**Short-stroke linear axis for handling machines**

**Who and why**
- Builders of small gantries and feeders need a ready-made linear axis: a slide that runs along a closed beam, driven by their own motor.
- The slide must stay within the beam's length, because machines stand close together.

**Performance**
- Stroke 120 mm, plus at least 8 mm in reserve at each end for limit switches and homing.
- Thrust 250 N both ways; speed 0.5 m/s.
- Payload 25 kg moved horizontally, accelerated at up to 6 m/s².
- Slide load 3,000 N up or down on its top, or sideways at guide height, one at a time.
- Repeatability ±0.02 mm, approached from either side.
- Life: 10 million double strokes.
- No damage if the loaded slide runs into either end at full speed.

**Motor**
- Supplied by the user: 0.5 to 1 N m, 3,000 rpm, 8 mm shaft, no gearbox.
- We will make motor adapters to suit the axis.
- The drive shaft must bear 75 N sideways.
- The motor must be changeable on the machine.

**Limits**
- At most 420 mm long, 75 mm wide and 80 mm high, without motor.
- At most 3.5 kg.
- Dusty indoor air, IP40.
- The slide's guide can be greased from outside.

**Must fit**
- Tooling on the slide: two M5 threads 40 mm apart with 9 H7 sleeve seats, a 14 mm centring recess midway, and two dovetail grooves 32 mm apart.
- Beam: M5 slot nuts (slot 5) underneath and behind; size 8 T-slot proximity switches.
- Foot at the end away from the motor: four M4 threads on a 35 mm square.

**Volume**
- 1,500 a year.
- Processes and suppliers are open.

The designer's answer:

**Only one lead suits the motor**

At 3,000 rpm, 0.5 m/s needs at least 10 mm of travel per turn. At 0.5 N m and 90% efficiency, 250 N allows at most 2π × 0.9 × 0.5 / 250 = 11.3 mm. A ball screw with a 10 mm lead fits this window and needs 0.44 N m.

A toothed belt loses. Even a pulley with 60 mm circumference needs 250 × 0.06 / 2π = 2.4 N m, so it needs a gearbox. A sliding screw at 50% efficiency needs 0.8 N m.

The screw is 12 mm in diameter with 297 mm between its bearing shoulders. With a 10 mm core and pinned ends it would whirl near 13,500 rpm. The nut is ordered with at most 0.03 mm of axial play, because the whole repeatability band is 0.04 mm.

**The slot goes in the front, the rail on top**

The screw runs inside a 45 mm square profile, and a driver reaches out through a slot. With the slot on top beside the guide, the profile would have to be over 50 mm wide (40 mm of ball block plus 10.6 mm of strip recess), and the opening would face falling dirt. A front slot avoids both.

The price is an offset of about 37 mm between the screw and the point where the slide is pushed, so 250 N makes 9 N m that the joint between driver and slide must carry. Setting the screw 3.5 mm toward the slot shortens this arm.

**One wide rail, two ball blocks**

Ten million double strokes are 2,400 km. One 7 kN block under 3,000 N would last (7/3)³ × 100 = 1,270 km. Two blocks, 58 mm apart, carry 1,500 N each. Thrust at the slide's top adds 250 × 46 / 58 = 200 N to one of them, and (7/1.7)³ × 100 gives about 7,000 km with even sharing.

The tooling's dovetail grooves are 32 mm apart, so the blocks' screws use the same spacing and sit in those grooves.

**Joining two straight lines**

Screw and rail are parallel only within 0.05 mm over the stroke. A driver made in one piece with the slide would force this error, and any height error, onto the ball nut. A loose key would add play.

So a 6061 coupling block is dowelled to the driver and has two flat pads, 45.98 mm over both, in a 46 mm notch in the slide. The block can settle 0.4 mm each way across the axis. Two M5 link screws then clamp the pads at 5 N m, about 5 kN each. Slide and block are gauged and paired to at most 0.04 mm of play, since the screws draw that play shut and more would bend the slide.

**The driver's thin floor**

The cover strip must pass through the driver, which leaves a floor 2 mm thick between the strip's tunnel and the neck. The worst load is a crash. Stopping 25.6 kg from 0.5 m/s takes 3.2 J, and over 5 mm of buffer the force peaks near 1.3 kN.

Acting 19.5 mm from the floor, this puts about 65 N/mm on the ends of the 48 mm neck. The floor spans 3.2 mm on each side of the neck, which gives about 78 MPa; 6063-T6 yields near 170 MPa. At 250 N the stress is about 15 MPa.

**Length and stops**

Ball nut, driver core and tail piston are 108 mm long together. Adding 120 mm of stroke, 10 mm in reserve at each end and two 16 mm buffers gives 280 mm between the buffer seats, so the profile is 283 mm. Two 25 mm caps and a 46 mm coupling housing bring the total to 379 mm.

**Spindle and motor end**

Two angular contact bearings, 8 × 22 × 7, take thrust both ways in the drive cap. The far bearing, a 626, floats, so the steel screw and the aluminium profile can expand differently. A side load of 75 N on the shaft bends the 6.6 mm thread relief to about 54 MPa.

A backlash-free jaw coupling, 30 × 35 mm and rated at 7.5 N m, joins the 6 mm shaft to the motor's 8 mm. The housing's corners are taken by its fixing screws, so these screws have long heads with M4 threads for the motor adapter. The adapter centres on a 44 mm spigot.

**Closing the slot**

A stainless strip, 10 × 0.15 mm, covers the slot and is held down by magnetic strips. Guides in the driver lift it by 3.5 mm and lay it back. Its bend radius of 49 mm gives 190,000 × 0.15 / (2 × 49) = 290 MPa, reversed at each pass; spring-hard 301 stands about 500 MPa of that. A felt wiper at each end cleans it. Ribs on the guides, about 5 mm over both in a 5.4 mm slot, keep the 4.6 mm neck off the slot's flanks.

**Processes for 1,500 a year**

Profile, caps, housing, slide and driver each have a mostly constant section, so they are cut from 6063 extrusions and then machined. The profile's slot is extruded closed and milled open. The cap seats are bored from the rail's seat, which makes screw and rail parallel.

Covers, guides, glide ring, buffers and plugs are moulded, with draft and even walls. Retainer, lock nut and tail piston are turned. The coupling block is milled from flat bar, the housing screws are cold headed, the nut strip is sawn and the strip clamps are laser cut. Rail, ball blocks, screw, bearings and coupling are bought.

**Switches and leads**

The axis has no cables of its own. Two magnets in the driver's core trip switches in the rear grooves. The grooves run on through the caps, so switches and slot nuts slide in from the far end.

**Assembly and service**

The rail is pushed against the rear flank of its seat and screwed down. Driver, strip, nut and screw go in as one unit. Then come the drive cap, its bearings, the far cap, the strip clamps and the covers. The slide is screwed to the ball blocks, and the link screws are tightened at the drive end, where the screw is stiffest. Housing and coupling go on last.

Three plugged holes give a key access to the coupling. A nipple in each end of the slide greases one ball block.

**Check against the brief**

Met:
- Stroke is 120 mm with 10 mm in reserve at each end. Where it meets the buffers, the slide with its driver still ends 17 mm inside the profile.
- Size is 379 × 65 × 68.5 mm, of 420 × 75 × 80.
- Mass is about 2.8 of 3.5 kg by estimate, of which guide, screw set and profile make 1.84 kg.
- Speed is 0.5 m/s at 3,000 rpm.
- Payload acceleration takes 25.6 × 6 = 154 N, or 0.27 N m; the smallest motor's other 0.23 N m must cover friction and spin up rotor and screw.
- The shaft bears its 75 N: 54 MPa, tripled for the relief's corners, is 160 MPa, and its steel stands about 250 MPa in rotating bending.
- Vertical slide load of 3,000 N, with full thrust, puts 1.7 kN on a ball block rated at 7 kN.
- The tooling, slot nut, switch and foot interfaces, the motor change and outside greasing are provided.

To be tested:
- **Thrust.** 250 N needs 0.44 N m, so seal and bearing friction must stay within the smallest motor's other 0.06 N m, or lighter seals are needed. A 1 N m motor would push with 565 N, so its controller must limit the torque.
- **Side load.** Toward the front, only friction holds the rail. All nine screws give 9 × 5 kN × 0.15 = 6.7 kN, but the three nearest the blocks give only 2.2 kN, so the rail's stiffness must spread the 3,000 N. Unless a calculation shows that, the rail needs dowels. Toward the rear, only friction holds the slide on its blocks: eight M4 screws at 3 N m give 8 × 3.75 kN × 0.15 = 4.5 kN.
- **Repeatability.** Nut play may take 0.03 of the 0.04 mm. If friction and give take more than the rest, the nut must be preloaded.
- **Crash.** The motor's rotor and torque add energy that the 3.2 J leaves out, and the squeezed buffer must stay clear of the screw. The driver's floor yields near 2.8 kN. At 1.3 kN the link joint takes 48 N m, and its hold has still to be worked out.
- **Life.** The guide's 7,000 km and the screw's (3.8 / 0.25)³ × 10 = 35,000 km, from an estimated rating of 3.8 kN, exceed the 2,400 km; bearings, strip and wipers need a run. The bearings' 240 million turns under thrust and side load must be calculated first.
- **IP40.** The gap behind the driver is drawn 0.5 mm; a 1 mm wire must stay out.

One trade-off remains: slide and coupling block must be replaced as a pair. One more point is open: the ball nut can't be topped up, so its maker must confirm that the first grease lasts 2,400 km, or it needs a grease passage.

design.py (build123d, millimetres) builds the pieces and their assembly, and ends with product, the parts list, where each made piece names the folder of its shop programs. Its other words: bodies: what moves as one, the first standing still; joins: how the copies of a body hold; joints: a tree, each at 0 in the pose drawn; flexible: thin and springy; stops: copies that meet at the end of a range; couples: gears, screws, belts and cables; order: each copy with the way it comes from, and how far; show: about six seconds of the product at work; bends: pressed aside as the other moves; in_place: wound, tied or threaded where it sits; carries: the load of its use; yearly: how many are made in a year; spec: the ratings, loads, sizes and flows of such a product; drives: what moves each axis; tools: tool points with their payload; unit: two parts of one bought reducer or screw; tolerances: datums, sizes and fits that matter, by piece. Part 1 of 2:

FILE: design.py
"""Rodless ball screw axis, size 25, 120 mm stroke, with ball guide and coupling housing."""
import math

from build123d import *

# Prismatic pieces have their origin on the profile's centre line; round pieces are built about z.

# Ratings
STROKE = 120
OVERTRAVEL = 10  # reserve of one lead at each end for limit switches, homing and braking, before the buffer is met
LEAD = 10
THRUST = 250
PAYLOAD_KG = 25
GUIDE_LOAD = 3000  # at the rail, one direction at a time; a moment takes its share of this rating
SLIDE_X = -28

# Metric threads
PITCH = {3: 0.5, 4: 0.7, 5: 0.8}
CLEAR = {3: 3.4, 4: 4.5, 5: 5.5}
FINE_PITCH = 1
M4_SINK_D = 7.5

# Profile
PROFILE_L = 283
SIDE = 45
HALF = SIDE / 2
BEAD_R = 3
VEE_AT, VEE_W = 18, 2.6  # grooves beside each corner bead
BORE_D = 25
AXIS_Y = -3.5  # the screw lies toward the slot
SLOT_W, SLOT_WEB, SLOT_STOCK = 5.4, 2, 0.6
RECESS_W, RECESS_DEPTH = 10.6, 0.6
STRIP_Y = -HALF + RECESS_DEPTH  # the face that the cover strip lies on
HOLDER_W, HOLDER_T, HOLDER_BACK = 2, 1.5, 0.2  # magnetic strips, set back from the slot's flanks
NUT_GROOVE = (5.2, 1.8, 10.6, 6.4)  # mouth, lip, width, depth: slot 5 for M5 slot nuts
RAIL_GROOVE = (5.6, 2.3, 10.6, 7.9)
SENSOR_GROOVE = (5.2, 1.6, 6.6, 6.4)  # for size 8 T-slot proximity switches
SENSOR_Z = 10.3
GROOVE_PLAY = 0.2  # the grooves run on through the caps, so much wider all round
DIE_R = 0.4
RAIL_SEAT_DEPTH = 0.5
SEAT_ROOM = 0.3  # rail and ball blocks lie against the rear flanks of their seats; the front flanks stand clear
CAP_SEAT_D, CAP_SEAT_L = 26, 4.5  # H7, bored true to the rail's seat: screw and rail are parallel within 0.05 over the stroke
CAP_SCREWS = [(y, z) for y in (-10.5, 10.5) for z in (-17, 17)]
CAP_SCREW_L, CAP_THREAD_L = 30, 12.5

# Rail, nut strip and ball blocks
RAIL_L = PROFILE_L - 1  # rail and magnetic strips stay clear of the caps
RAIL_W, RAIL_H, RAIL_WAIST = 23, 10.5, 20
GUIDE_BALL_D, GUIDE_TRACKS = 2.5, [(12.1, 11.1), (11.4, 6.5)]  # two rows of balls a side, over and under the rail's head
RAIL_Z = HALF - RAIL_SEAT_DEPTH
RAIL_PITCH, RAIL_HOLES = 30, 9
RAIL_XS = [(k - (RAIL_HOLES - 1) / 2) * RAIL_PITCH for k in range(RAIL_HOLES)]
RAIL_CAP_D = 10
RAIL_CAP_T, RAIL_CAP_GRIP = 2, 0.08
RAIL_SINK, RAIL_SCREW_L = 7.3, 10
NUT_STRIP_L, NUT_STRIP_W, NUT_STRIP_T = 270, 10, 5
CARRIAGE_X = 29  # under the screw seats in the slide's grooves
CARRIAGE_L, CARRIAGE_STEEL_L, CARRIAGE_W = 46.5, 36, 40  # 14 balls of each row carry
CARRIAGE_GAP, CARRIAGE_H, CARRIAGE_THREAD_L = 3, 14.5, 6.8
CARRIAGE_PITCH_X, CARRIAGE_PITCH_Y = 15, 32
CARRIAGE_HOLES = [(i * CARRIAGE_PITCH_X / 2, j * CARRIAGE_PITCH_Y / 2) for i in (-1, 1) for j in (-1, 1)]

# End caps
CAP_L = 25
EDGE_CHAMFER = 2.5
NOSE_START_Y, NOSE_Y, NOSE_Z = -20.5, -31, 19
CHANNEL_W = 24
CATCH_H, CATCH_DEPTH = 1.9, 0.8  # grooves for the blue cover's barbs
SPIGOT_PLAY, SPIGOT_L = 0.02, 4
SPIGOT_D = CAP_SEAT_D - SPIGOT_PLAY
PASSAGE_D = 13.5  # round the ball screw
CAP_SINK = 5
CORNER = 17.5
CORNER_SCREWS = [(y, z) for y in (-CORNER, CORNER) for z in (-CORNER, CORNER)]
CORNER_THREAD_L = 10
PILOT_D, PILOT_L, PILOT_PLAY = 28, 2, 0.04
LEAD_IN, SEAT_LEAD_IN = 0.5, 0.3

# Bearings, retainer and lock nut
FIXED_BORE, FIXED_D, FIXED_W = 8, 22, 7  # 708 angular contact
FIXED_SHOULDER = 4  # from the cap's inner face
FIXED_RELIEF_D, FIXED_RELIEF_L = 19, 0.5
FLOATING_BORE, FLOATING_D, FLOATING_W = 6, 19, 6  # 626
FLOATING_AT, FLOATING_ROOM = 10, 1.5
RETAINER_M, RETAINER_L, RETAINER_BORE = 24, 8.8, 12.5
RETAINER_NOSE_D, RETAINER_NOSE_L, RETAINER_RECESS_L = 21.6, 3, 1
RETAINER_THREAD_L, RETAINER_CORE_L = 7.5, 9.2  # in the cap
PIN_HOLE_D, PIN_CIRCLE, PIN_HOLE_L = 2.5, 17.5, 3  # for a pin spanner
LOCK_AF, LOCK_HEX_L, LOCK_NOSE_D, LOCK_NOSE_L = 16, 5.4, 11.8, 9.3
LOCK_SCREW_L, LOCK_CHAMFER_SLOPE = 4, math.tan(math.radians(30))
CIRCLIP_GROOVE_D, CIRCLIP_GROOVE_W, CIRCLIP_T = 5.7, 0.8, 0.7  # DIN 471 6 x 0.7
END_PLUG_WALL, END_PLUG_HEAD_D, END_PLUG_SEAT_D = 1.2, 22, 23
END_PLUG_GRIP, END_PLUG_RING_GRIP = 0.02, 0.2  # light enough for a thumb
PRISE_W, PRISE_REACH, PRISE_DEPTH = 4, 16, END_PLUG_WALL + 1  # notch for a blade under the plug's head

# Ball screw and nut
SCREW_D = 12
SCREW_START = -PROFILE_L / 2 - FIXED_SHOULDER
SCREW_L = PROFILE_L + FIXED_SHOULDER + FLOATING_AT
JOURNAL_L, JOURNAL_THREAD_L, TAIL_JOURNAL_L = 28.7, 13.5, 8.5
JOURNAL_PLAY = 0.003  # h5: the fixed pair slides on, keeps its preload, and is clamped by the lock nut
TAIL_JOURNAL_GRIP = 0.001  # j5: a light push, which leaves the floating bearing its clearance
SHAFT_D, SHAFT_L = 6, 15
BALL_NUT_D, BALL_NUT_L, BALL_NUT_SPIGOT_L = 23, 30, 8

# Piston and buffers
PISTON_D, PISTON_M = 23.5, 18
CORE_L = 48
TAIL_L = BALL_NUT_L
PISTON_REACH = CORE_L / 2 + BALL_NUT_L  # from the driver's middle to each striking face
BUFFER_D, BUFFER_SEAT_L, BUFFER_TAPER = 20, 2.5, 0.4
BUFFER_BEAD_D, BUFFER_BEAD_L, BUFFER_GROOVE_D, BUFFER_GROOVE_W = 21, 1.1, 21.4, 1.3
BUFFER_X = PROFILE_L / 2 - SPIGOT_L + BUFFER_SEAT_L  # the floor of its seat
BUFFER_L = BUFFER_X - PISTON_REACH - STROKE / 2 - OVERTRAVEL  # it stops the payload from 0.5 m/s in 5 mm, at about 1.3 kN
PISTON_SPIGOT_L, RELIEF_D, RELIEF_L = 10, 16.5, 2
CORE_THREAD_L, CORE_DRILL_L = 11.5, 13
RING_D, RING_BORE, RING_W, RING_GAP = 24.7, 22, 8, 2
RING_GROOVE_D, RING_GROOVE_W, RING_FROM_END = 21.9, 8.3, 4
TOMMY_D, TOMMY_AT = 3, 6  # hole for a hook spanner
MAGNET_D, MAGNET_L = 4, 10  # two rods with like poles together give about 4 mT along the sensor grooves
POCKET_L, POCKET_W, POCKET_DEPTH, POCKET_R = 12, 8.4, 4.2, 1.6  # for the magnets
POCKET_Y = AXIS_Y + PISTON_D / 2 - POCKET_DEPTH

# Driver and coupling block
DRIVER_L, DRIVER_H = 105, 18
FRONT_Y = -40.5
DRIVER_BACK_Y = -23
NECK_T = 4.6
TUNNEL_W, TUNNEL_FLOOR_Y, TUNNEL_ROOF_Y = 11, -25, -28  # the cover strip passes here
OPENING_W, OPENING_R = 14, 4.2  # for the strip guides
STEP_X, STEP_Y = 40, -29.5  # the roof steps back, so that a guide's ramp begins behind it
PEG_D, PEG_X, PEG_SEAT_L, PEG_GRIP = 3, 49, 5, 0.1  # holds a strip guide
FACE_GROOVE_W, FACE_GROOVE_DEPTH, DRIVER_CHAMFER = 9, 0.6, 0.5
FACE_HOLE_X, FACE_THREAD_L, FACE_SINK_D = 25.5, 6.5, 4.6
TUNNEL_Y = (TUNNEL_FLOOR_Y + TUNNEL_ROOF_Y) / 2
BLOCK_L, BLOCK_H = 44, 19
BLOCK_T = 12
BLOCK_Y = FRONT_Y + BLOCK_T / 2
BLOCK_SINK_D, BLOCK_SINK, BLOCK_SCREW_L = 9, 6, 25
NOTCH_L = BLOCK_L + 2
PAD_SPAN, PAD_BACK = NOTCH_L - 0.02, 2  # thrust pads on the block's ends fit the slide's notch, behind the gaps in the front
PAD_PLACE = 0.013  # each pad and each face of the notch, plus or minus
LINK_Y, LINK_Z, LINK_SCREW_L, LINK_THREAD_L = -33.5, 21.5, 20, 10  # a screw draws each pad against the slide
DOWEL_D, DOWEL_L, DOWEL_X, DOWEL_SEAT_L = 5, 14, 15, 8
DOWEL_GRIP, DOWEL_ROOM = 0.02, DOWEL_L - DOWEL_SEAT_L + 0.5  # tight in driver and block
DOWEL_POSITION = 0.012  # each pair of holes is reamed in one set-up

# Slide
SLIDE_L, SLIDE_TOP_W, SLIDE_TOP = 105, 49, 46
SLOPE_ANGLE = 45
SLOPE_END_Z = SLIDE_TOP - (-FRONT_Y - SLIDE_TOP_W / 2) * math.tan(math.radians(SLOPE_ANGLE))
SKIRT_Z = DRIVER_H / 2 + 1
SKIRT_BACK_Y, SKIRT_KNEE_Z, HEEL_Z = -27, 29.5, 25
SLIDE_SEAT_Z = RAIL_Z + CARRIAGE_H
SLIDE_SEAT_W, SEAT_STOCK = CARRIAGE_W + SEAT_ROOM, 0.4
DOVETAIL_MOUTH, DOVETAIL_LIP, DOVETAIL_W, DOVETAIL_DEPTH = 6, 1, 10, 4.5
NOTCH_TOP = DRIVER_H / 2 + BLOCK_H + 0.7
ACCESS_D = 9
CENTRE_D, CENTRE_DEPTH = 14, 5
SLEEVE_D, SLEEVE_DEPTH, SLEEVE_X = 9, 2.1, 20  # 9 H7 for centring sleeves
SLIDE_SINK_D = 8
SLIDE_SINK, SLIDE_SCREW_L = 7, 8
SLIDE_SCREWS = [(side * CARRIAGE_X + x, y) for side in (-1, 1) for x, y in CARRIAGE_HOLES]
LINK_HOLE_D, LINK_SINK_D, LINK_GRIP = 5.8, 9.5, 12  # the block can settle 0.4 each way in y and z
NIPPLE_Z, NIPPLE_HEAD_D, NIPPLE_HEAD_T = 41, 7.5, 1.8
NIPPLE_D, NIPPLE_L, NIPPLE_SEAT_L, NIPPLE_GRIP = 5, 5.5, 6.5, 0.04
GREASE_D, GREASE_L, GREASE_PORT_D, GREASE_PORT_L = 3.4, 24.5, 2.5, 4
SEAL_BORE, SEAL_CORD, SEAL_SEAT_D, SEAL_SEAT_DEPTH = 3, 1, 5.2, 0.8  # O-ring on each grease port, squeezed by a fifth

# Cover strip, its guides, clamps and covers
STRIP_W = 10
STRIP_T, STRIP_L = 0.15, 326
STRIP_LIFT, LIFT_START, LIFT_END = 3.5, 26, 52  # from the driver's middle
LIFT_ANGLE = 2 * math.atan(STRIP_LIFT / (LIFT_END - LIFT_START))
LIFT_R = (LIFT_END - LIFT_START) / 2 / math.sin(LIFT_ANGLE)
GUIDE_PLATE_T, GUIDE_FRONT_Y = 2, -39
GUIDE_PLAY, GUIDE_WALL, SHOE_GAP = 0.15, 1.4, 0.3
GUIDE_PARTING_Y = TUNNEL_FLOOR_Y - GUIDE_PLAY
GUIDE_BACK_Y = -HALF - SHOE_GAP
CROWN_START, CROWN_CREST, CROWN_END, CROWN_LEAD_Y = 28.5, 30, 33, -24.5
RIB_T, RIB_SPAN, RIB_END_Y = 1.3, 5.1, -17
RIB_NOSE = (40, STRIP_Y + 0.6)  # the inner ramp begins down in the slot
RAMP_TOP, RAMP_FOOT = (41.5, TUNNEL_ROOF_Y - 0.6), (49.4, GUIDE_BACK_Y)  # the outer ramp
WIPER_D, WIPER_L, WIPER_SQUEEZE, WIPER_POCKET_W = 3, 10.4, 0.4, 2.8
WIPER_Y = STRIP_Y - STRIP_T + WIPER_SQUEEZE - WIPER_D / 2
BARB = 0.55
DRAFT, MOULD_R = 0.7, 0.4
CLAMP_L, CLAMP_W, CLAMP_T, CLAMP_R = 21.8, 19.6, 2, 2  # its ends locate the blue cover
CLAMP_SCREW_Z, CLAMP_HOLE_D, CLAMP_SCREW_L, CLAMP_THREAD_L = 6.7, 3.2, 6, 5.2
COVER_L, COVER_W, COVER_H = 24.7, 23.7, 8.8
COVER_WALL, COVER_PARTING = 1.2, 1.3
COVER_ARM_W, COVER_SLIT_W, COVER_SLIT_H, COVER_NOTCH_H = 6, 1.2, 6.5, 1.2

# Coupling housing, plugs and coupling
HOUSING_L = 43.5
HOUSING_X = -PROFILE_L / 2 - CAP_L
MOTOR_SPIGOT_D, MOTOR_SPIGOT_L = 44, 2.5
HOUSING_BORE, PILOT_SEAT_L = 32, 4.5
HOUSING_GRIP, HOUSING_SCREW_L, HOUSING_THREAD_L = 28, 36, 14
HOUSING_HEAD_D, HOUSING_HEAD_L = 7, HOUSING_L - HOUSING_GRIP - 0.5  # the housing screws' long heads
HOUSING_SOCKET, HOUSING_SOCKET_L, MOTOR_THREAD_L = 4.05, 3, 7  # for a key of 4; under it the M4 thread for the motor flange
COUPLING_AT = 25.5  # its middle, from the drive cap
HUB_SCREW_X, HUB_SCREW_OFFSET = 12.5, 10  # behind the plugs
COUPLING_D, COUPLING_L, HUB_L, SPIDER_L, SPIDER_HUB_D = 30, 35, 11, 10, 15
HUB_SCREW_SEAT, HUB_SCREW_L, MOTOR_SHAFT_D = 3, 12, 8
PLUG_HEAD_D, PLUG_HEAD_T = 10.6, 1
PLUG_HOLE_D, PLUG_L, PLUG_WALL = 6, 4, 1
PLUG_GRIP, PLUG_RING_GRIP, PLUG_RING_W, PLUG_RINGS_AT = 0.1, 0.4, 1, (1.2, 2.8)  # shank and rings
PLUG_PLANES = [
    Plane((-COUPLING_AT - HUB_SCREW_X, -HALF, HUB_SCREW_OFFSET), z_dir=(0, -1, 0)),
    Plane((-COUPLING_AT + HUB_SCREW_X, -HALF, -HUB_SCREW_OFFSET), z_dir=(0, -1, 0)),
    Plane((-COUPLING_AT - HUB_SCREW_X, AXIS_Y + HUB_SCREW_OFFSET, HALF), z_dir=(0, 0, 1)),
]

# Bought screws: head diameter, head height, key
SOCKET_HEADS = {3: (5.5, 3, 2.5), 4: (7, 4, 3), 5: (8.5, 5, 4)}
LOCK_KEY, LOCK_SOCKET, LOCK_TIP_D, LOCK_TIP_OUT, LOCK_TIP_IN = 1.5, 1.2, 1.4, 0.7, 0.8  # set screw M3 with a brass tip

UP = (Align.CENTER, Align.CENTER, Align.MIN)
DOWN = (Align.CENTER, Align.CENTER, Align.MAX)


# ---------------------------------------------------------------- features

def revolved(*points):
    """A solid about z from its half section (radius, z)."""
    with BuildPart() as solid:
        with BuildSketch(Plane.XZ):
            Polygon(*points, align=None)
        revolve(axis=Axis.Z)
    return solid.part


def point_length(d):
    return d / 2 / math.tan(math.radians(59))


def drilled(d, depth):
    """A blind hole from z = 0 down, with the drill's point."""
    return revolved((0, 0), (d / 2, 0), (d / 2, -depth), (0, -depth - point_length(d)))


def reamed(d, depth):
    """A blind reamed hole from z = 0 down, with its lead-in and the drilled hole's end."""
    pilot = round(d - 0.2, 1)
    return revolved((0, 0), (d / 2 + 0.3, 0), (d / 2, -0.3), (d / 2, -depth), (pilot / 2, -depth), (pilot / 2, -depth - 0.5), (0, -depth - 0.5 - point_length(pilot)))


def core_depth(m, thread_l):
    return thread_l + 2.5 * PITCH[m]


def tapped(m, thread_l):
    """A blind tapped hole from z = 0 down."""
    core, depth = m - PITCH[m], core_depth(m, thread_l)
    return revolved((0, 0), (m / 2, 0), (m / 2, -thread_l), (core / 2, -thread_l), (core / 2, -depth), (0, -depth - point_length(core)))


def end_face(x, way, y=0, z=0):
    """A plane across the axis whose normal points along way * x."""
    return Plane((x, y, z), x_dir=(0, 1, 0), z_dir=(way, 0, 0))


def front_face(y, x=0, z=0):
    return Plane((x, y, z), x_dir=(1, 0, 0), z_dir=(0, -1, 0))


def mirrored(points):
    """A whole outline from the half that lies above the first axis."""
    return [*points, *((u, -v) for u, v in reversed(points))]


def t_groove(mouth, lip, width, depth):
    """A T-groove in a face at 0, running in toward -x."""
    with BuildSketch() as groove:
        Polygon(*mirrored([(1, mouth / 2), (-lip, mouth / 2), (-lip, width / 2), (-depth, width / 2)]), align=None)
        fillet(groove.vertices().filter_by_position(Axis.X, -depth - 1, -lip / 2), min(DIE_R, (width - mouth) / 4 - 0.05))
    return groove.sketch


def side_grooves(play=0):
    """The grooves for slot nuts and switches in the underside and the rear face."""
    nut, sensor = (t_groove(mouth + 2 * play, lip - play, width + 2 * play, depth + play) for mouth, lip, width, depth in (NUT_GROOVE, SENSOR_GROOVE))
    with BuildSketch() as grooves:
        with Locations(Location((0, -HALF), -90), (HALF, 0)):
            add(nut)
        with Locations((HALF, -SENSOR_Z), (HALF, SENSOR_Z)):
            add(sensor)
    return grooves.sketch


def strip_y(x):
    """The cover strip's inner face, x from the driver's middle."""
    if x < (LIFT_START + LIFT_END) / 2:
        return STRIP_Y - STRIP_LIFT + LIFT_R - math.sqrt(LIFT_R**2 - max(x - LIFT_START, 0) ** 2)
    return STRIP_Y - LIFT_R + math.sqrt(LIFT_R**2 - max(LIFT_END - x, 0) ** 2)


# ---------------------------------------------------------------- extruded sections (y, z)

def profile_section(web=0):
    """web: what closes the slot in the extrusion, until it is milled open."""
    with BuildSketch() as section:
        RectangleRounded(SIDE, SIDE, BEAD_R)
        with PolarLocations(HALF, 4):
            with Locations((0, -VEE_AT), (0, VEE_AT)):
                RectangleRounded(VEE_W / math.sqrt(2), VEE_W / math.sqrt(2), DIE_R, rotation=45, mode=Mode.SUBTRACT)
        with Locations((AXIS_Y, 0)):
            Circle(BORE_D / 2, mode=Mode.SUBTRACT)
        with Locations((-HALF, 0)):
            Rectangle(2 * RECESS_DEPTH, RECESS_W, mode=Mode.SUBTRACT)
            Rectangle(2 * (RECESS_DEPTH + HOLDER_T), SLOT_W + 2 * (HOLDER_W + HOLDER_BACK), mode=Mode.SUBTRACT)
        with Locations((STRIP_Y + HOLDER_T + web, 0)):
            Rectangle(BORE_D / 2, SLOT_W - (SLOT_STOCK if web else 0), align=(Align.MIN, Align.CENTER), mode=Mode.SUBTRACT)
        with Locations(Location((0, HALF), 90)):
            add(t_groove(*RAIL_GROOVE), mode=Mode.SUBTRACT)
        add(side_grooves(), mode=Mode.SUBTRACT)
    return section.sketch


def cap_section():
    lip = CHANNEL_W / 2
    with BuildSketch() as section:
        Polygon(*mirrored([(HALF, HALF - EDGE_CHAMFER), (HALF - EDGE_CHAMFER, HALF), (NOSE_START_Y, HALF), (NOSE_Y, NOSE_Z), (NOSE_Y, lip),
                           (STRIP_Y - CATCH_H, lip), (STRIP_Y - CATCH_H, lip + CATCH_DEPTH), (STRIP_Y, lip + CATCH_DEPTH)]), align=None)
        fillet(section.vertices().group_by(Axis.X)[0], DIE_R)
        add(side_grooves(GROOVE_PLAY), mode=Mode.SUBTRACT)
    return section.sketch


def housing_section():
    with BuildSketch() as section:
        Rectangle(SIDE, SIDE)
        chamfer(section.vertices(), EDGE_CHAMFER)
    return section.sketch


def slide_section(stock=0):
    """stock: what the extrusion has to spare on the ball blocks' seat."""
    edge, seat_z = SLIDE_TOP_W / 2, SLIDE_SEAT_Z - stock
    rear, front = CARRIAGE_W / 2, CARRIAGE_W / 2 - SLIDE_SEAT_W
    flare = (DOVETAIL_W - DOVETAIL_MOUTH) / 2
    with BuildSketch() as section:
        Polygon((edge, HEEL_Z), (edge, SLIDE_TOP), (-edge, SLIDE_TOP), (FRONT_Y, SLOPE_END_Z), (FRONT_Y, SKIRT_Z), (SKIRT_BACK_Y, SKIRT_Z),
                (SKIRT_BACK_Y, SKIRT_KNEE_Z), (front - 1, SLIDE_SEAT_Z - 2), (front + stock, SLIDE_SEAT_Z - 2), (front + stock, seat_z),
                (rear - stock, seat_z), (rear - stock, HEEL_Z), align=None)
        fillet([v for v in section.vertices() if v.X > edge - 0.1 or v.X < -edge + 0.1], DIE_R)
        half = [(DOVETAIL_MOUTH / 2 + DIE_R, 0), (DOVETAIL_MOUTH / 2, -DIE_R), (DOVETAIL_MOUTH / 2, -DOVETAIL_LIP),
                (DOVETAIL_W / 2, -DOVETAIL_LIP - 1.3 * flare), (DOVETAIL_W / 2, -DOVETAIL_DEPTH)]
        with Locations((-CARRIAGE_PITCH_Y / 2, SLIDE_TOP), (CARRIAGE_PITCH_Y / 2, SLIDE_TOP)):
            Polygon(*((-u, v) for u, v in half), *reversed(half), align=None, mode=Mode.SUBTRACT)
    return section.sketch


def driver_body_section():
    top, groove = DRIVER_H / 2, FACE_GROOVE_W / 2
    with BuildSketch() as section:
        Polygon(*mirrored([(DRIVER_BACK_Y, top), (FRONT_Y + DRIVER_CHAMFER, top), (FRONT_Y, top - DRIVER_CHAMFER),
                           (FRONT_Y, groove), (FRONT_Y + FACE_GROOVE_DEPTH, groove - FACE_GROOVE_DEPTH / 2)]), align=None)
        with Locations((TUNNEL_Y, 0)):
            Rectangle(TUNNEL_FLOOR_Y - TUNNEL_ROOF_Y, TUNNEL_W, mode=Mode.SUBTRACT)
    return section.sketch


def driver_section():
    with BuildSketch() as section:
        add(driver_body_section())
        with Locations((AXIS_Y, 0)):
            Rectangle(AXIS_Y - DRIVER_BACK_Y, NECK_T, align=(Align.MAX, Align.CENTER))
            Circle(PISTON_D / 2)
            Circle(PASSAGE_D / 2, mode=Mode.SUBTRACT)
        fillet([v for v in section.vertices() if abs(abs(v.Y) - NECK_T / 2) < 0.01], DIE_R)
    return section.sketch


# ---------------------------------------------------------------- fixed link

def make_profile():
    seat, bore = CAP_SEAT_D / 2, BORE_D / 2
    with BuildPart() as profile:
        with BuildSketch(Plane.YZ):
            add(profile_section())
        extrude(amount=PROFILE_L / 2, both=True)
        with Locations((0, -SEAT_ROOM / 2, RAIL_Z)):  # the rail's seat
            Box(PROFILE_L, RAIL_W + SEAT_ROOM, RAIL_SEAT_DEPTH, align=UP, mode=Mode.SUBTRACT)
        with Locations(*[end_face(way * PROFILE_L / 2, way, y, z) for way in (-1, 1) for y, z in CAP_SCREWS]):
            add(tapped(4, CAP_THREAD_L), mode=Mode.SUBTRACT)
        with Locations(*[end_face(way * PROFILE_L / 2, way, AXIS_Y) for way in (-1, 1)]):  # seats for the caps, with lead-ins for spigot and glide ring
            add(revolved((0, 0), (seat + LEAD_IN, 0), (seat, -LEAD_IN), (seat, -CAP_SEAT_L), (bore + SEAT_LEAD_IN, -CAP_SEAT_L),
                         (bore - SEAT_LEAD_IN, -CAP_SEAT_L - 2 * SEAT_LEAD_IN), (0, -CAP_SEAT_L - 2 * SEAT_LEAD_IN)), mode=Mode.SUBTRACT)
    return profile.part


def cap_body(way):
    """What both end caps share. The face toward the profile lies at x = 0, the body toward way * x."""
    floor = SPIGOT_L - BUFFER_SEAT_L
    with BuildPart() as cap:
        with BuildSketch(Plane.YZ):
            add(cap_section())
        extrude(amount=CAP_L, dir=(way, 0, 0))
        with Locations(end_face(0, -way, AXIS_Y)):
            add(revolved((0, 0), (SPIGOT_D / 2, 0), (SPIGOT_D / 2, SPIGOT_L - LEAD_IN), (SPIGOT_D / 2 - LEAD_IN, SPIGOT_L), (0, SPIGOT_L)))
            add(revolved((0, -CAP_L), (PASSAGE_D / 2, -CAP_L), (PASSAGE_D / 2, floor), (BUFFER_GROOVE_D / 2, floor), (BUFFER_GROOVE_D / 2, floor + BUFFER_GROOVE_W),
                         (BUFFER_D / 2, floor + BUFFER_GROOVE_W), (BUFFER_D / 2, SPIGOT_L - LEAD_IN), (BUFFER_D / 2 + LEAD_IN, SPIGOT_L), (0, SPIGOT_L)), mode=Mode.SUBTRACT)
        with Locations(*[end_face(way * CAP_L, way, y, z) for y, z in CAP_SCREWS]):
            CounterBoreHole(CLEAR[4] / 2, M4_SINK_D / 2, CAP_SINK)
        with Locations(*[end_face(way * CAP_L, way, y, z) for y, z in CORNER_SCREWS]):
            add(tapped(4, CORNER_THREAD_L), mode=Mode.SUBTRACT)
        with Locations(*[front_face(STRIP_Y, way * CAP_L / 2, z) for z in (-CLAMP_SCREW_Z, CLAMP_SCREW_Z)]):
            add(tapped(3, CLAMP_THREAD_L), mode=Mode.SUBTRACT)
    return cap.part


def make_drive_cap():
    pilot_r, top, core_r = (PILOT_D - PILOT_PLAY) / 2, CAP_L + PILOT_L, (RETAINER_M - FINE_PITCH) / 2
    with BuildPart() as cap:
        add(cap_body(-1))
        with Locations(end_face(0, -1, AXIS_Y)):
            add(revolved((0, CAP_L), (pilot_r, CAP_L), (pilot_r, top - LEAD_IN), (pilot_r - LEAD_IN, top), (0, top)))
            add(revolved((0, FIXED_SHOULDER - FIXED_RELIEF_L), (FIXED_RELIEF_D / 2, FIXED_SHOULDER - FIXED_RELIEF_L), (FIXED_RELIEF_D / 2, FIXED_SHOULDER),
                         (FIXED_D / 2, FIXED_SHOULDER), (FIXED_D / 2, top - RETAINER_CORE_L - SEAT_LEAD_IN),
                         (FIXED_D / 2 + SEAT_LEAD_IN, top - RETAINER_CORE_L), (core_r, top - RETAINER_CORE_L),
                         (core_r, top - RETAINER_THREAD_L), (RETAINER_M / 2, top - RETAINER_THREAD_L), (RETAINER_M / 2, top), (0, top)), mode=Mode.SUBTRACT)
    return cap.part


def make_far_cap():
    floor, seat = FLOATING_AT - FLOATING_ROOM, CAP_L - END_PLUG_WALL
    with BuildPart() as cap:
        add(cap_body(1))
        with Locations(end_face(0, 1, AXIS_Y)):
            add(revolved((0, floor), (FLOATING_D / 2, floor), (FLOATING_D / 2, seat - SEAT_LEAD_IN), (FLOATING_D / 2 + SEAT_LEAD_IN, seat),
                         (END_PLUG_SEAT_D / 2, seat), (END_PLUG_SEAT_D / 2, CAP_L), (0, CAP_L)), mode=Mode.SUBTRACT)
        with BuildSketch(end_face(CAP_L, 1, AXIS_Y + PRISE_REACH / 2)):
            SlotOverall(PRISE_REACH, PRISE_W)
        extrude(amount=-PRISE_DEPTH, mode=Mode.SUBTRACT)
    return cap.part


def make_coupling_housing():
    """The face toward the drive cap lies at x = 0. The flange that suits the user's motor centres on the spigot and is screwed to the four housing screws."""
    top, spigot = HOUSING_L + MOTOR_SPIGOT_L, MOTOR_SPIGOT_D / 2
    with BuildPart() as housing:
        with BuildSketch(Plane.YZ):
            add(housing_section())
        extrude(amount=HOUSING_L, dir=(-1, 0, 0))
        with BuildSketch(Plane.YZ.offset(-HOUSING_L)):  # motor spigot, cut flat by the front face
            with Locations((AXIS_Y, 0)):
                Circle(spigot)
            Rectangle(SIDE, SIDE, mode=Mode.INTERSECT)
        extrude(amount=MOTOR_SPIGOT_L, dir=(-1, 0, 0))
        with Locations(end_face(0, -1, AXIS_Y)):
            add(revolved((0, 0), (PILOT_D / 2 + LEAD_IN, 0), (PILOT_D / 2, LEAD_IN), (PILOT_D / 2, PILOT_SEAT_L), (HOUSING_BORE / 2, PILOT_SEAT_L),
                         (HOUSING_BORE / 2, top - DIE_R), (HOUSING_BORE / 2 + DIE_R, top), (0, top)), mode=Mode.SUBTRACT)
            add(revolved((spigot - LEAD_IN, top), (spigot + LEAD_IN, top - 2 * LEAD_IN), (spigot + LEAD_IN, top)), mode=Mode.SUBTRACT)  # lead-in for the flange
        with Locations(*[end_face(-top, -1, y, z) for y, z in CORNER_SCREWS]):
            CounterBoreHole(CLEAR[4] / 2, M4_SINK_D / 2, top - HOUSING_GRIP)
        with Locations(*PLUG_PLANES):  # for the key to the coupling's screws
            Cylinder(PLUG_HOLE_D / 2, HOUSING_BORE / 2, align=DOWN, mode=Mode.SUBTRACT)
    return housing.part


def make_housing_screw():
    """An M4 screw with an M4 thread in its head, whose underside lies at z = 0."""
    r, floor = HOUSING_HEAD_D / 2, HOUSING_HEAD_L - HOUSING_SOCKET_L
    with BuildPart() as screw:
        add(revolved(*shank(4, HOUSING_SCREW_L), (r, 0), (r, HOUSING_HEAD_L - SEAT_LEAD_IN), (r - SEAT_LEAD_IN, HOUSING_HEAD_L), (0, HOUSING_HEAD_L)))
        with BuildSketch(Plane.XY.offset(floor)):
            RegularPolygon(HOUSING_SOCKET / 2, 6, major_radius=False)
        extrude(amount=HOUSING_SOCKET_L, mode=Mode.SUBTRACT)
        with Locations((0, 0, floor)):
            add(tapped(4, MOTOR_THREAD_L), mode=Mode.SUBTRACT)
    return screw.part


def make_nut_strip():
    with BuildPart() as strip:
        Box(NUT_STRIP_L, NUT_STRIP_W, NUT_STRIP_T, align=DOWN)
        with GridLocations(RAIL_PITCH, 1, RAIL_HOLES, 1):
            Hole(5 / 2)
    return strip.part


def make_bearing_retainer():
    """The nose, at z = 0, bears on the outer ring."""
    r, nose = RETAINER_M / 2, RETAINER_NOSE_D / 2
    with BuildPart() as ring:
        add(revolved((FIXED_RELIEF_D / 2, 0), (nose, 0), (nose, RETAINER_NOSE_L), (r - 0.7, RETAINER_NOSE_L), (r, RETAINER_NOSE_L + 0.7), (r, RETAINER_L - 0.7),
                     (r - 0.7, RETAINER_L), (RETAINER_BORE / 2, RETAINER_L), (RETAINER_BORE / 2, RETAINER_RECESS_L), (FIXED_RELIEF_D / 2, RETAINER_RECESS_L)))
        with Locations((0, 0, RETAINER_L)):
            with PolarLocations(PIN_CIRCLE / 2, 2):
                add(drilled(PIN_HOLE_D, PIN_HOLE_L), mode=Mode.SUBTRACT)
    return ring.part


def make_buffer():
    """Its bead snaps into the groove at the floor of the cap's seat."""
    r, bead, bore = BUFFER_D / 2, BUFFER_BEAD_D / 2, PASSAGE_D / 2 + 0.25
    with BuildPart() as buffer:
        add(revolved((bore, 0), (r, 0), (bead, LEAD_IN), (bead, BUFFER_BEAD_L), (r, BUFFER_BEAD_L), (r, BUFFER_SEAT_L), (r - BUFFER_TAPER, BUFFER_L), (bore + BUFFER_TAPER, BUFFER_L)))
    return buffer.part


def ringed_plug(hole_d, head_d, head_t, wall, grip, ring_grip):
    """A soft plug with a hollow shank and two gripping rings; the head's underside lies at z = 0."""
    r, crest = (hole_d + grip) / 2, (hole_d + ring_grip) / 2
    rings = [point for at in PLUG_RINGS_AT for point in ((r, PLUG_RING_W / 2 - at), (crest, 0.15 - at), (crest, -0.15 - at), (r, -PLUG_RING_W / 2 - at))]
    with BuildPart() as plug:
        add(revolved((0, head_t), (head_d / 2, head_t), (head_d / 2, 0), (r, 0), *rings, (r - 0.3, -PLUG_L), (r - wall, -PLUG_L),
                     (r - wall - 0.1, -MOULD_R), (r - wall - 0.1 - MOULD_R, 0), (0, 0)))
        fillet(plug.edges().group_by(Axis.Z)[-1], head_t / 2)
    return plug.part


def make_end_plug():
    return ringed_plug(FLOATING_D, END_PLUG_HEAD_D, END_PLUG_WALL, END_PLUG_WALL, END_PLUG_GRIP, END_PLUG_RING_GRIP)


def make_housing_plug():
    return ringed_plug(PLUG_HOLE_D, PLUG_HEAD_D, PLUG_HEAD_T, PLUG_WALL, PLUG_GRIP, PLUG_RING_GRIP)


def make_cover_strip():
    """As it lies with the driver at x = 0: flat on the profile, lifted through the driver's tunnel."""
    lean, rise = math.sin(LIFT_ANGLE), math.cos(LIFT_ANGLE)
    with BuildPart() as strip:
        with BuildSketch():
            with BuildLine():
                for way in (-1, 1):
                    end = way * STRIP_L / 2 - SLIDE_X
                    for t in (0, STRIP_T):
                        top, foot = (way * LIFT_START, STRIP_Y - STRIP_LIFT - t), (way * LIFT_END, STRIP_Y - t)
                        turn = (way * ((LIFT_START + LIFT_END) / 2 + t * lean), STRIP_Y - STRIP_LIFT / 2 - t * rise)
                        TangentArc(top, turn, tangent=(way, 0))
                        TangentArc(foot, turn, tangent=(-way, 0))
                        Line(foot, (end, STRIP_Y - t))
                    Line((end, STRIP_Y), (end, STRIP_Y - STRIP_T))
                for t in (0, STRIP_T):
                    Line((-LIFT_START, STRIP_Y - STRIP_LIFT - t), (LIFT_START, STRIP_Y - STRIP_LIFT - t))
            make_face()
        extrude(amount=STRIP_W / 2, both=True)
    return strip.part


def make_strip_clamp():
    with BuildPart() as clamp:
        with BuildSketch():
            RectangleRounded(CLAMP_L, CLAMP_W, CLAMP_R)
            with Locations((0, -CLAMP_SCREW_Z), (0, CLAMP_SCREW_Z)):
                Circle(CLAMP_HOLE_D / 2, mode=Mode.SUBTRACT)
        extrude(amount=CLAMP_T)
    return clamp.part


def cover_outside():
    """The blue cover's outer body with its barbs, whose backs slope so that it can be prised off; the rim lies at z = 0."""
    wall = COVER_W / 2
    with BuildPart() as body:
        with BuildSketch(Plane.XY.offset(COVER_PARTING)) as plan:
            RectangleRounded(COVER_L, COVER_W, DIE_R + 0.2)
        extrude(amount=COVER_H - COVER_PARTING, taper=DRAFT)
        extrude(plan.sketch, amount=-COVER_PARTING)
        fillet(body.edges().group_by(Axis.Z)[-1], DIE_R - 0.1)
        with BuildSketch(Plane.YZ):
            Polygon((wall - BARB, 0), (wall, 0), (wall + BARB, COVER_PARTING), (wall - BARB, COVER_PARTING + 2 * BARB), align=None)
            mirror(about=Plane.YZ)
        extrude(amount=COVER_ARM_W / 2, both=True)
    return body.part


def make_blue_cover():
    slit_x = (COVER_ARM_W + COVER_SLIT_W) / 2
    with BuildPart() as cover:
        add(cover_outside())
        with BuildSketch():
            RectangleRounded(COVER_L - 2 * COVER_WALL, COVER_W - 2 * COVER_WALL, 2 * MOULD_R)
        extrude(amount=COVER_H - COVER_WALL, taper=DRAFT, mode=Mode.SUBTRACT)
        fillet(cover.faces().filter_by(Axis.Z).sort_by(Axis.Z)[-2].edges(), MOULD_R)
        with BuildSketch(Plane.XZ):  # slits that free the two snap arms
            with Locations((-slit_x, 0), (slit_x, 0)):
                Trapezoid(COVER_SLIT_W, COVER_SLIT_H, 90 - DRAFT, align=(Align.CENTER, Align.MIN))
        extrude(amount=COVER_W, both=True, mode=Mode.SUBTRACT)
        Box(2 * COVER_L, RECESS_W, COVER_NOTCH_H, align=UP, mode=Mode.SUBTRACT)  # at one end for the cover strip, at the other for a blade
    return cover.part


# ---------------------------------------------------------------- moving link

def make_slide():
    with BuildPart() as slide:
        with BuildSketch(Plane.YZ):
            add(slide_section())
        extrude(amount=SLIDE_L / 2, both=True)
        with Locations((0, SKIRT_BACK_Y + 1, NOTCH_TOP)):  # notch for the coupling block
            Box(NOTCH_L, SIDE, SIDE, align=(Align.CENTER, Align.MAX, Align.MAX), mode=Mode.SUBTRACT)
        with Locations((0, 0, SLIDE_TOP)):
            Hole(CENTRE_D / 2, CENTRE_DEPTH)
            with Locations((-SLEEVE_X, 0), (SLEEVE_X, 0)):
                CounterBoreHole(5 / 2, SLEEVE_D / 2, SLEEVE_DEPTH)
            with Locations(*SLIDE_SCREWS):
                CounterBoreHole(CLEAR[4] / 2, SLIDE_SINK_D / 2, SLIDE_SINK)
            with Locations((0, BLOCK_Y)):
                Hole(ACCESS_D / 2)
        with Locations(*[end_face(way * SLIDE_L / 2, way, LINK_Y, LINK_Z) for way in (-1, 1)]):  # link screws
            CounterBoreHole(LINK_HOLE_D / 2, LINK_SINK_D / 2, (SLIDE_L - NOTCH_L) / 2 - LINK_GRIP, SLIDE_L / 2)
        with Locations(*[end_face(way * SLIDE_L / 2, way, 0, NIPPLE_Z) for way in (-1, 1)]):  # grease passages
            add(reamed(NIPPLE_D, NIPPLE_SEAT_L), mode=Mode.SUBTRACT)
            add(drilled(GREASE_D, GREASE_L), mode=Mode.SUBTRACT)
        with Locations(*[Plane((x, 0, SLIDE_SEAT_Z), z_dir=(0, 0, -1)) for x in (-CARRIAGE_X, CARRIAGE_X)]):
            add(drilled(GREASE_PORT_D, GREASE_PORT_L), mode=Mode.SUBTRACT)
            Cylinder(SEAL_SEAT_D / 2, SEAL_SEAT_DEPTH, align=DOWN, mode=Mode.SUBTRACT)
    return slide.part


def make_driver():
    """Its core is the nut carrier: the ball nut screws into one end, the tail piston into the other."""
    top, core_r = DRIVER_H / 2, (PISTON_M - FINE_PITCH) / 2
    with BuildPart() as driver:
        with BuildSketch(Plane.YZ):
            add(driver_body_section())
        extrude(amount=DRIVER_L / 2, both=True)
        with BuildSketch(Plane.YZ):  # neck and core are left in the middle only
            add(driver_section())
        extrude(amount=CORE_L / 2, both=True)
        for start, roof in ((CORE_L / 2, TUNNEL_ROOF_Y), (STEP_X, STEP_Y)):  # the tunnel is opened from behind for the strip guides
            with BuildSketch(front_face(DRIVER_BACK_Y)):
                with Locations((-start - DRIVER_L / 2, 0), (start + DRIVER_L / 2, 0)):
                    RectangleRounded(DRIVER_L, OPENING_W, OPENING_R)
            extrude(amount=DRIVER_BACK_Y - roof, mode=Mode.SUBTRACT)
        with Locations(*[Plane((x, STEP_Y, 0), z_dir=(0, 1, 0)) for x in (-PEG_X, PEG_X)]):
            add(reamed(PEG_D, PEG_SEAT_L), mode=Mode.SUBTRACT)
        with Locations(*[end_face(way * CORE_L / 2, way, AXIS_Y) for way in (-1, 1)]):  # threads for ball nut and tail piston
            add(revolved((0, 0), (PISTON_M / 2, 0), (PISTON_M / 2, -CORE_THREAD_L), (core_r, -CORE_THREAD_L), (core_r, -CORE_DRILL_L), (0, -CORE_DRILL_L)), mode=Mode.SUBTRACT)
        with BuildSketch(front_face(POCKET_Y)):  # pocket for the magnets
            RectangleRounded(POCKET_L, POCKET_W, POCKET_R)
        extrude(amount=-POCKET_DEPTH, mode=Mode.SUBTRACT)
        with Locations((0, BLOCK_Y, top)):
            Hole(5 / 2)
            with Locations((-DOWEL_X, 0), (DOWEL_X, 0)):
                add(reamed(DOWEL_D - DOWEL_GRIP, DOWEL_SEAT_L), mode=Mode.SUBTRACT)
        with Locations(*[front_face(FRONT_Y + FACE_GROOVE_DEPTH, x) for x in (-FACE_HOLE_X, FACE_HOLE_X)]):
            add(tapped(4, FACE_THREAD_L), mode=Mode.SUBTRACT)
            Cone(0, FACE_SINK_D / 2, FACE_SINK_D / 2, align=DOWN, mode=Mode.SUBTRACT)
    return driver.part


def make_coupling_block():
    """Its two flat pads pass the thrust, and the 9 N m that the thrust's offset makes, to the slide and so to the rail."""
    with BuildPart() as block:
        Box(PAD_SPAN, BLOCK_T, BLOCK_H, align=UP)
        chamfer(block.edges().filter_by(Axis.Y).group_by(Axis.Z)[-1], LEAD_IN)
        with Locations(*[(way * (BLOCK_L + PAD_BACK) / 2, (PAD_BACK - BLOCK_T) / 2) for way in (-1, 1)]):  # the pads stand back from the front
            Box(PAD_BACK, PAD_BACK, BLOCK_H, align=UP, mode=Mode.SUBTRACT)
        with Locations((0, 0, BLOCK_H)):
            CounterBoreHole(CLEAR[5] / 2, BLOCK_SINK_D / 2, BLOCK_SINK)
            Cone(0, BLOCK_SINK_D / 2 + LEAD_IN, BLOCK_SINK_D / 2 + LEAD_IN, align=DOWN, mode=Mode.SUBTRACT)
        with Locations(*[Plane((x, 0, 0), z_dir=(0, 0, -1)) for x in (-DOWEL_X, DOWEL_X)]):
            add(reamed(DOWEL_D - DOWEL_GRIP, DOWEL_ROOM), mode=Mode.SUBTRACT)
        with Locations(*[end_face(way * PAD_SPAN / 2, way, LINK_Y - BLOCK_Y, LINK_Z - DRIVER_H / 2) for way in (-1, 1)]):
            add(tapped(5, LINK_THREAD_L), mode=Mode.SUBTRACT)
    return block.part


def make_tail_piston():
    """The shoulder lies at z = 0, the threaded spigot below. Its glide ring carries the piston until the link screws are tight, and then runs clear."""
    r, m, bore, groove = PISTON_D / 2, PISTON_M / 2, PASSAGE_D / 2, TAIL_L - RING_FROM_END
    with BuildPart() as piston:
        add(revolved((bore, -PISTON_SPIGOT_L), (m - 0.7, -PISTON_SPIGOT_L), (m, 0.7 - PISTON_SPIGOT_L), (m, -RELIEF_L), (RELIEF_D / 2, -RELIEF_L), (RELIEF_D / 2, 0), (r, 0),
                     (r, groove - RING_GROOVE_W), (RING_GROOVE_D / 2, groove - RING_GROOVE_W), (RING_GROOVE_D / 2, groove), (r, groove),
                     (r, TAIL_L - 1), (r - 1, TAIL_L), (bore, TAIL_L)))
        with Locations(Plane((r, 0, TOMMY_AT), z_dir=(1, 0, 0))):
            Hole(TOMMY_D / 2, r)
    return piston.part


def make_glide_ring():
    """A split ring about z = 0; the faces fall away by the mould's draft from a crown in the middle."""
    r, bore, half, gap = RING_D / 2, RING_BORE / 2, RING_W / 2, RING_GAP / 2
    with BuildPart() as ring:
        add(revolved((r, 0), (r - 0.05, half - 0.6), (r - 0.3, half), (bore + 0.05, half), (bore, 0), (bore + 0.05, -half), (r - 0.3, -half), (r - 0.05, 0.6 - half)))
        with BuildSketch(Plane.YZ):
            Polygon((gap, 0), (gap + 0.05, half), (-gap - 0.05, half), (-gap, 0), (-gap - 0.05, -half), (gap + 0.05, -half), align=None)
        extrude(amount=RING_D, dir=(1, 0, 0), mode=Mode.SUBTRACT)
    return ring.part


def crown_point(x):
    return x, strip_y(x) + 0.02

def make_strip_guide():
    """The guide for the driver's +x end, in the driver's coordinates: a frame that lifts the strip over its crown and lays it back under its shoe.

    A strip's end that is pushed in rides up the inner ramp into the tunnel, and the other guide's outer ramp turns it down again."""
    end, outer, parting = DRIVER_L / 2, OPENING_W / 2 - GUIDE_PLAY, front_face(GUIDE_PARTING_Y)
    inner, tip, sole = outer - GUIDE_WALL, end + GUIDE_PLATE_T, STRIP_Y - STRIP_T - SHOE_GAP
    pocket, head = WIPER_Y - WIPER_D / 2, STEP_Y + GUIDE_PLAY
    run = (RAMP_FOOT[0] - RAMP_TOP[0]) / (RAMP_FOOT[1] - RAMP_TOP[1])
    peg_r, peg_tip = (PEG_D + PEG_GRIP) / 2, pocket - STEP_Y + PEG_SEAT_L - LEAD_IN
    with BuildPart() as guide:
        with BuildSketch(parting) as plate:  # end plate
            with Locations((end, 0)):
                Rectangle(GUIDE_PLATE_T, DRIVER_H, align=(Align.MIN, Align.CENTER))
        extrude(amount=GUIDE_PARTING_Y - GUIDE_FRONT_Y, taper=DRAFT)
        extrude(plate.sketch, amount=GUIDE_PARTING_Y - GUIDE_BACK_Y)
        with BuildSketch(front_face(GUIDE_BACK_Y)):  # cheeks, which stand on the tunnel's roof
            Polygon((CROWN_START, inner), (end + 1, inner), (end + 1, outer), (CROWN_START, outer), align=None)
            mirror(about=Plane.XZ)
        extrude(amount=GUIDE_BACK_Y - TUNNEL_ROOF_Y)
        with BuildSketch():
            with BuildLine():  # crown, with a lead-in from the tunnel
                ThreePointArc(*[crown_point(x) for x in (CROWN_CREST, (CROWN_CREST + CROWN_END) / 2, CROWN_END)])
                Polyline(crown_point(CROWN_END), (CROWN_END, GUIDE_BACK_Y), (CROWN_START, GUIDE_BACK_Y), (CROWN_START, CROWN_LEAD_Y), crown_point(CROWN_CREST))
            make_face()
            Polygon(RAMP_TOP, (RAMP_TOP[0], head), (RAMP_TOP[0] + GUIDE_WALL, head), (RAMP_TOP[0] + GUIDE_WALL + run * (pocket - GUIDE_WALL - head), pocket - GUIDE_WALL),
                    (end + 1, pocket - GUIDE_WALL), (end + 1, GUIDE_BACK_Y), RAMP_FOOT, align=None)  # outer ramp
        extrude(amount=inner, both=True)
        fillet(guide.edges().filter_by(Axis.Z).filter_by_position(Axis.Y, pocket - GUIDE_WALL - 0.01, pocket - GUIDE_WALL + 0.01), 2 * MOULD_R)
        with BuildSketch():  # shoe, with a lead-in at each end
            Polygon(RAMP_FOOT, (tip, GUIDE_BACK_Y), (tip - LEAD_IN, sole), (RAMP_FOOT[0] + run * (sole - GUIDE_BACK_Y), sole), align=None)
        extrude(amount=STRIP_W / 2, both=True)
        with BuildSketch(front_face(pocket, LIFT_END)):  # pocket for the wiper
            Rectangle(WIPER_POCKET_W, WIPER_L)
        extrude(amount=-WIPER_D, mode=Mode.SUBTRACT)
        fillet(guide.edges(Select.LAST).filter_by(Axis.Z).group_by(Axis.Y)[0], 2 * MOULD_R)
        with BuildPart():  # two ribs in the slot: the inner ramp, and a tongue that keeps the neck off the slot's flanks
            with BuildSketch(front_face(crown_point(CROWN_END)[1])):
                with Locations((CROWN_CREST, (RIB_T - RIB_SPAN) / 2), (CROWN_CREST, (RIB_SPAN - RIB_T) / 2)):
                    Rectangle(RIB_NOSE[0] - CROWN_CREST, RIB_T, align=(Align.MIN, Align.CENTER))
            extrude(amount=crown_point(CROWN_END)[1] - RIB_END_Y, taper=DRAFT)
            with BuildSketch():
                Polygon(crown_point(CROWN_END), (RIB_NOSE[0], crown_point(CROWN_END)[1]), RIB_NOSE, align=None)
            extrude(amount=RIB_SPAN, both=True, mode=Mode.SUBTRACT)
        with Locations(front_face(pocket, PEG_X)):
            add(revolved((0, LEAD_IN), (peg_r, LEAD_IN), (peg_r, peg_tip - 1), (peg_r - 0.3, peg_tip), (0, peg_tip)))
    return guide.part


# ---------------------------------------------------------------- spindle

def make_lock_nut():
    """The nose, at z = 0, bears on the inner ring."""
    length, corner = LOCK_NOSE_L + LOCK_HEX_L, LOCK_AF / 2 + 2
    with BuildPart() as nut:
        with BuildSketch():
            RegularPolygon(LOCK_AF / 2, 6, major_radius=False)
        extrude(amount=length)
        add(revolved((FIXED_BORE / 2, 0), (LOCK_NOSE_D / 2 - 0.3, 0), (LOCK_NOSE_D / 2, 0.3), (LOCK_NOSE_D / 2, LOCK_NOSE_L), (corner, LOCK_NOSE_L),
                     (corner, length - 2.2 * LOCK_CHAMFER_SLOPE), (LOCK_AF / 2 - 0.2, length), (FIXED_BORE / 2, length)), mode=Mode.INTERSECT)
        with Locations(Plane((0, LOCK_AF / 2, length - LOCK_HEX_L / 2), z_dir=(0, 1, 0))):
            Hole(3 / 2, LOCK_AF / 2)
    return nut.part


# ---------------------------------------------------------------- bought parts

def rail_section(play=0):
    w, waist, h = RAIL_W / 2 + play, RAIL_WAIST / 2 + play, RAIL_H + play
    with BuildSketch() as section:
        Polygon((0, 0), (w, 0), (w, 1.7), (waist, 2.9), (waist, 6.6 - play), (w, 7.8 - play), (w, h), (0, h), align=None)
        with Locations(*GUIDE_TRACKS):
            Circle(GUIDE_BALL_D / 2 - play, mode=Mode.SUBTRACT)
        mirror(about=Plane.YZ)
    return section.sketch


def make_rail():
    with BuildPart() as rail:
        with BuildSketch(Plane.YZ):
            add(rail_section())
        extrude(amount=RAIL_L / 2, both=True)
        with Locations(*[(x, 0, RAIL_H) for x in RAIL_XS]):
            CounterBoreHole(CLEAR[5] / 2, RAIL_CAP_D / 2, RAIL_SINK)
    return rail.part


def make_rail_cap():
    r = (RAIL_CAP_D + RAIL_CAP_GRIP) / 2
    with BuildPart() as cap:
        add(revolved((0, 0), (r - 0.3, 0), (r, -0.3), (r, -4.5), (r - 0.2, -5), (r - 0.7, -5), (r - 0.7, -RAIL_CAP_T), (0, -RAIL_CAP_T)))
    return cap.part


def make_ball_block():
    height = CARRIAGE_H - CARRIAGE_GAP
    with BuildPart() as block:
        with Locations((0, 0, CARRIAGE_GAP)):
            Box(CARRIAGE_STEEL_L, CARRIAGE_W, height, align=UP)
            chamfer(block.edges().filter_by(Axis.X), 0.4)
            Box(CARRIAGE_L - 2, CARRIAGE_W - 1, height - 0.5, align=UP)  # end pieces with the ball returns
            Box(CARRIAGE_L, CARRIAGE_W - 2, height - 1, align=UP)  # end seals
        with BuildSketch(Plane.YZ):
            add(rail_section(0.05))
        extrude(amount=CARRIAGE_L, both=True, mode=Mode.SUBTRACT)
        with Locations((0, 0, CARRIAGE_H)):
            Hole(GREASE_PORT_D / 2)  # grease port
            with Locations(*CARRIAGE_HOLES):
                Hole(4 / 2, CARRIAGE_THREAD_L)
    return block.part


def make_ball_screw():
    """The shoulder for the fixed bearings lies at z = 0; the ball thread is drawn at its major diameter."""
    r, fixed, shaft = SCREW_D / 2, FIXED_BORE / 2, SHAFT_D / 2
    seat, tail = (FIXED_BORE - JOURNAL_PLAY) / 2, (FLOATING_BORE + TAIL_JOURNAL_GRIP) / 2
    relief, groove, end = JOURNAL_THREAD_L - JOURNAL_L, SCREW_L + FLOATING_W, -JOURNAL_L - SHAFT_L
    with BuildPart() as screw:
        add(revolved((0, end), (shaft - 0.5, end), (shaft, end + 0.5), (shaft, -JOURNAL_L), (fixed - 0.6, -JOURNAL_L), (fixed, 0.6 - JOURNAL_L),
                     (fixed, relief), (fixed - 0.7, relief), (fixed - 0.7, relief + 1.5), (seat, relief + 2.2), (seat, 0), (r - 0.5, 0), (r, 0.5),
                     (r, SCREW_L - 1.5), (r - 1.5, SCREW_L), (tail, SCREW_L), (tail, groove), (CIRCLIP_GROOVE_D / 2, groove),
                     (CIRCLIP_GROOVE_D / 2, groove + CIRCLIP_GROOVE_W), (tail, groove + CIRCLIP_GROOVE_W), (tail, SCREW_L + TAIL_JOURNAL_L - 0.5),
                     (tail - 0.5, SCREW_L + TAIL_JOURNAL_L), (0, SCREW_L + TAIL_JOURNAL_L)))
    return screw.part


def make_ball_nut():
    """The shoulder lies at z = 0, the threaded spigot below."""
    r, m, bore = BALL_NUT_D / 2, PISTON_M / 2, SCREW_D / 2 + 0.05
    with BuildPart() as nut:
        add(revolved((bore, -BALL_NUT_SPIGOT_L), (m - 0.7, -BALL_NUT_SPIGOT_L), (m, 0.7 - BALL_NUT_SPIGOT_L), (m, -1.5), (RELIEF_D / 2, -1.5), (RELIEF_D / 2, 0),
                     (r - 0.3, 0), (r, 0.3), (r, BALL_NUT_L - 0.5), (r - 0.5, BALL_NUT_L), (bore, BALL_NUT_L)))
        with Locations(Plane((r, 0, TOMMY_AT), z_dir=(1, 0, 0))):
            Hole(TOMMY_D / 2, 2.5)
    return nut.part


def bearing_ring(bore, outside, width, which):
    """The outer ring, or the inner ring with its balls, standing on z = 0."""
    # Cage, shields and the angular contact rings' low shoulder are left out
    wall, circle = (outside - bore) * 0.14, (outside + bore) / 4
    ball = (outside - bore) * 0.15
    low, high = (outside / 2 - wall * 0.8, outside / 2) if which == "outer" else (bore / 2, bore / 2 + wall)
    with BuildPart() as ring:
        with BuildSketch(Plane.XZ) as half:
            Polygon((low, 0), (high, 0), (high, width), (low, width), align=None)
            chamfer(half.vertices().group_by(Axis.X)[-1 if which == "outer" else 0], 0.3)
            if which == "outer":
                with Locations((circle, width / 2)):
                    Circle(ball + 0.03, mode=Mode.SUBTRACT)
        revolve(axis=Axis.Z)
        if which == "inner":
            with Locations((0, 0, width / 2)):
                with PolarLocations(circle, 7):
                    Sphere(ball)
    return ring.part


def make_fixed_bearing_outer():
    return bearing_ring(FIXED_BORE, FIXED_D, FIXED_W, "outer")


def make_fixed_bearing_inner():
    return bearing_ring(FIXED_BORE, FIXED_D, FIXED_W, "inner")


def make_floating_bearing_outer():
    return bearing_ring(FLOATING_BORE, FLOATING_D, FLOATING_W, "outer")


def make_floating_bearing_inner():
    return bearing_ring(FLOATING_BORE, FLOATING_D, FLOATING_W, "inner")


def make_circlip():
    inner, back, lug, lug_w, gap, hole = CIRCLIP_GROOVE_D / 2, 1.3, 2.7, 2.4, 1.5, 1.2
    across = (gap + lug_w) / 2
    with BuildPart() as ring:
        with BuildSketch():
            with Locations((0, 0.2 * back)):
                Circle(inner + 0.8 * back)
            with Locations((-across, -0.6 * inner), (across, -0.6 * inner)):
                Rectangle(lug_w, inner + lug, align=(Align.CENTER, Align.MAX))
            Circle(inner + lug, mode=Mode.INTERSECT)
            Circle(inner, mode=Mode.SUBTRACT)
            Rectangle(gap, inner + 2 * lug, align=(Align.CENTER, Align.MAX), mode=Mode.SUBTRACT)
            down = math.sqrt((inner + lug - hole) ** 2 - across**2)
            with Locations((-across, -down), (across, -down)):
                Circle(hole / 2, mode=Mode.SUBTRACT)
        extrude(amount=CIRCLIP_T)
    return ring.part


def sectors(first, count):
    """Sectors of 45 degrees between the spider's hub and the coupling's rim."""
    far = COUPLING_D * math.tan(math.radians(22.5))
    with BuildSketch() as jaws:
        with PolarLocations(SPIDER_HUB_D / 4, count, start_angle=first):
            Polygon((0, -far * SPIDER_HUB_D / 4 / COUPLING_D), (COUPLING_D - SPIDER_HUB_D / 4, -far), (COUPLING_D - SPIDER_HUB_D / 4, far), (0, far * SPIDER_HUB_D / 4 / COUPLING_D), align=None)
        Circle(COUPLING_D / 2, mode=Mode.INTERSECT)
        Circle(SPIDER_HUB_D / 2, mode=Mode.SUBTRACT)
    return jaws.sketch


def coupling_hub(bore):
    """A slit hub with two jaws; the coupling's middle lies at x = 0."""
    face = COUPLING_L / 2 - HUB_L
    with BuildPart() as hub:
        with Locations(end_face(face, 1)):
            add(revolved((bore / 2, 0), (COUPLING_D / 2, 0), (COUPLING_D / 2, HUB_L - 0.5), (COUPLING_D / 2 - 0.5, HUB_L), (bore / 2 + 0.4, HUB_L), (bore / 2, HUB_L - 0.4)))
        with Locations((face, 0, 0)):
            Box(HUB_L, 1, COUPLING_D, align=(Align.MIN, Align.CENTER, Align.MAX), mode=Mode.SUBTRACT)
        with BuildSketch(Plane.YZ.offset(face)):
            add(sectors(45, 2))
        extrude(amount=face + SPIDER_L / 2, dir=(-1, 0, 0))
        with Locations(front_face(-HUB_SCREW_SEAT, HUB_SCREW_X, -HUB_SCREW_OFFSET)):
            Cylinder(M4_SINK_D / 2, COUPLING_D, align=UP, mode=Mode.SUBTRACT)
            Cylinder(CLEAR[4] / 2, HUB_SCREW_SEAT, align=DOWN, mode=Mode.SUBTRACT)
            Hole(4 / 2)
    return hub.part


def make_spindle_hub():
    return coupling_hub(SHAFT_D)
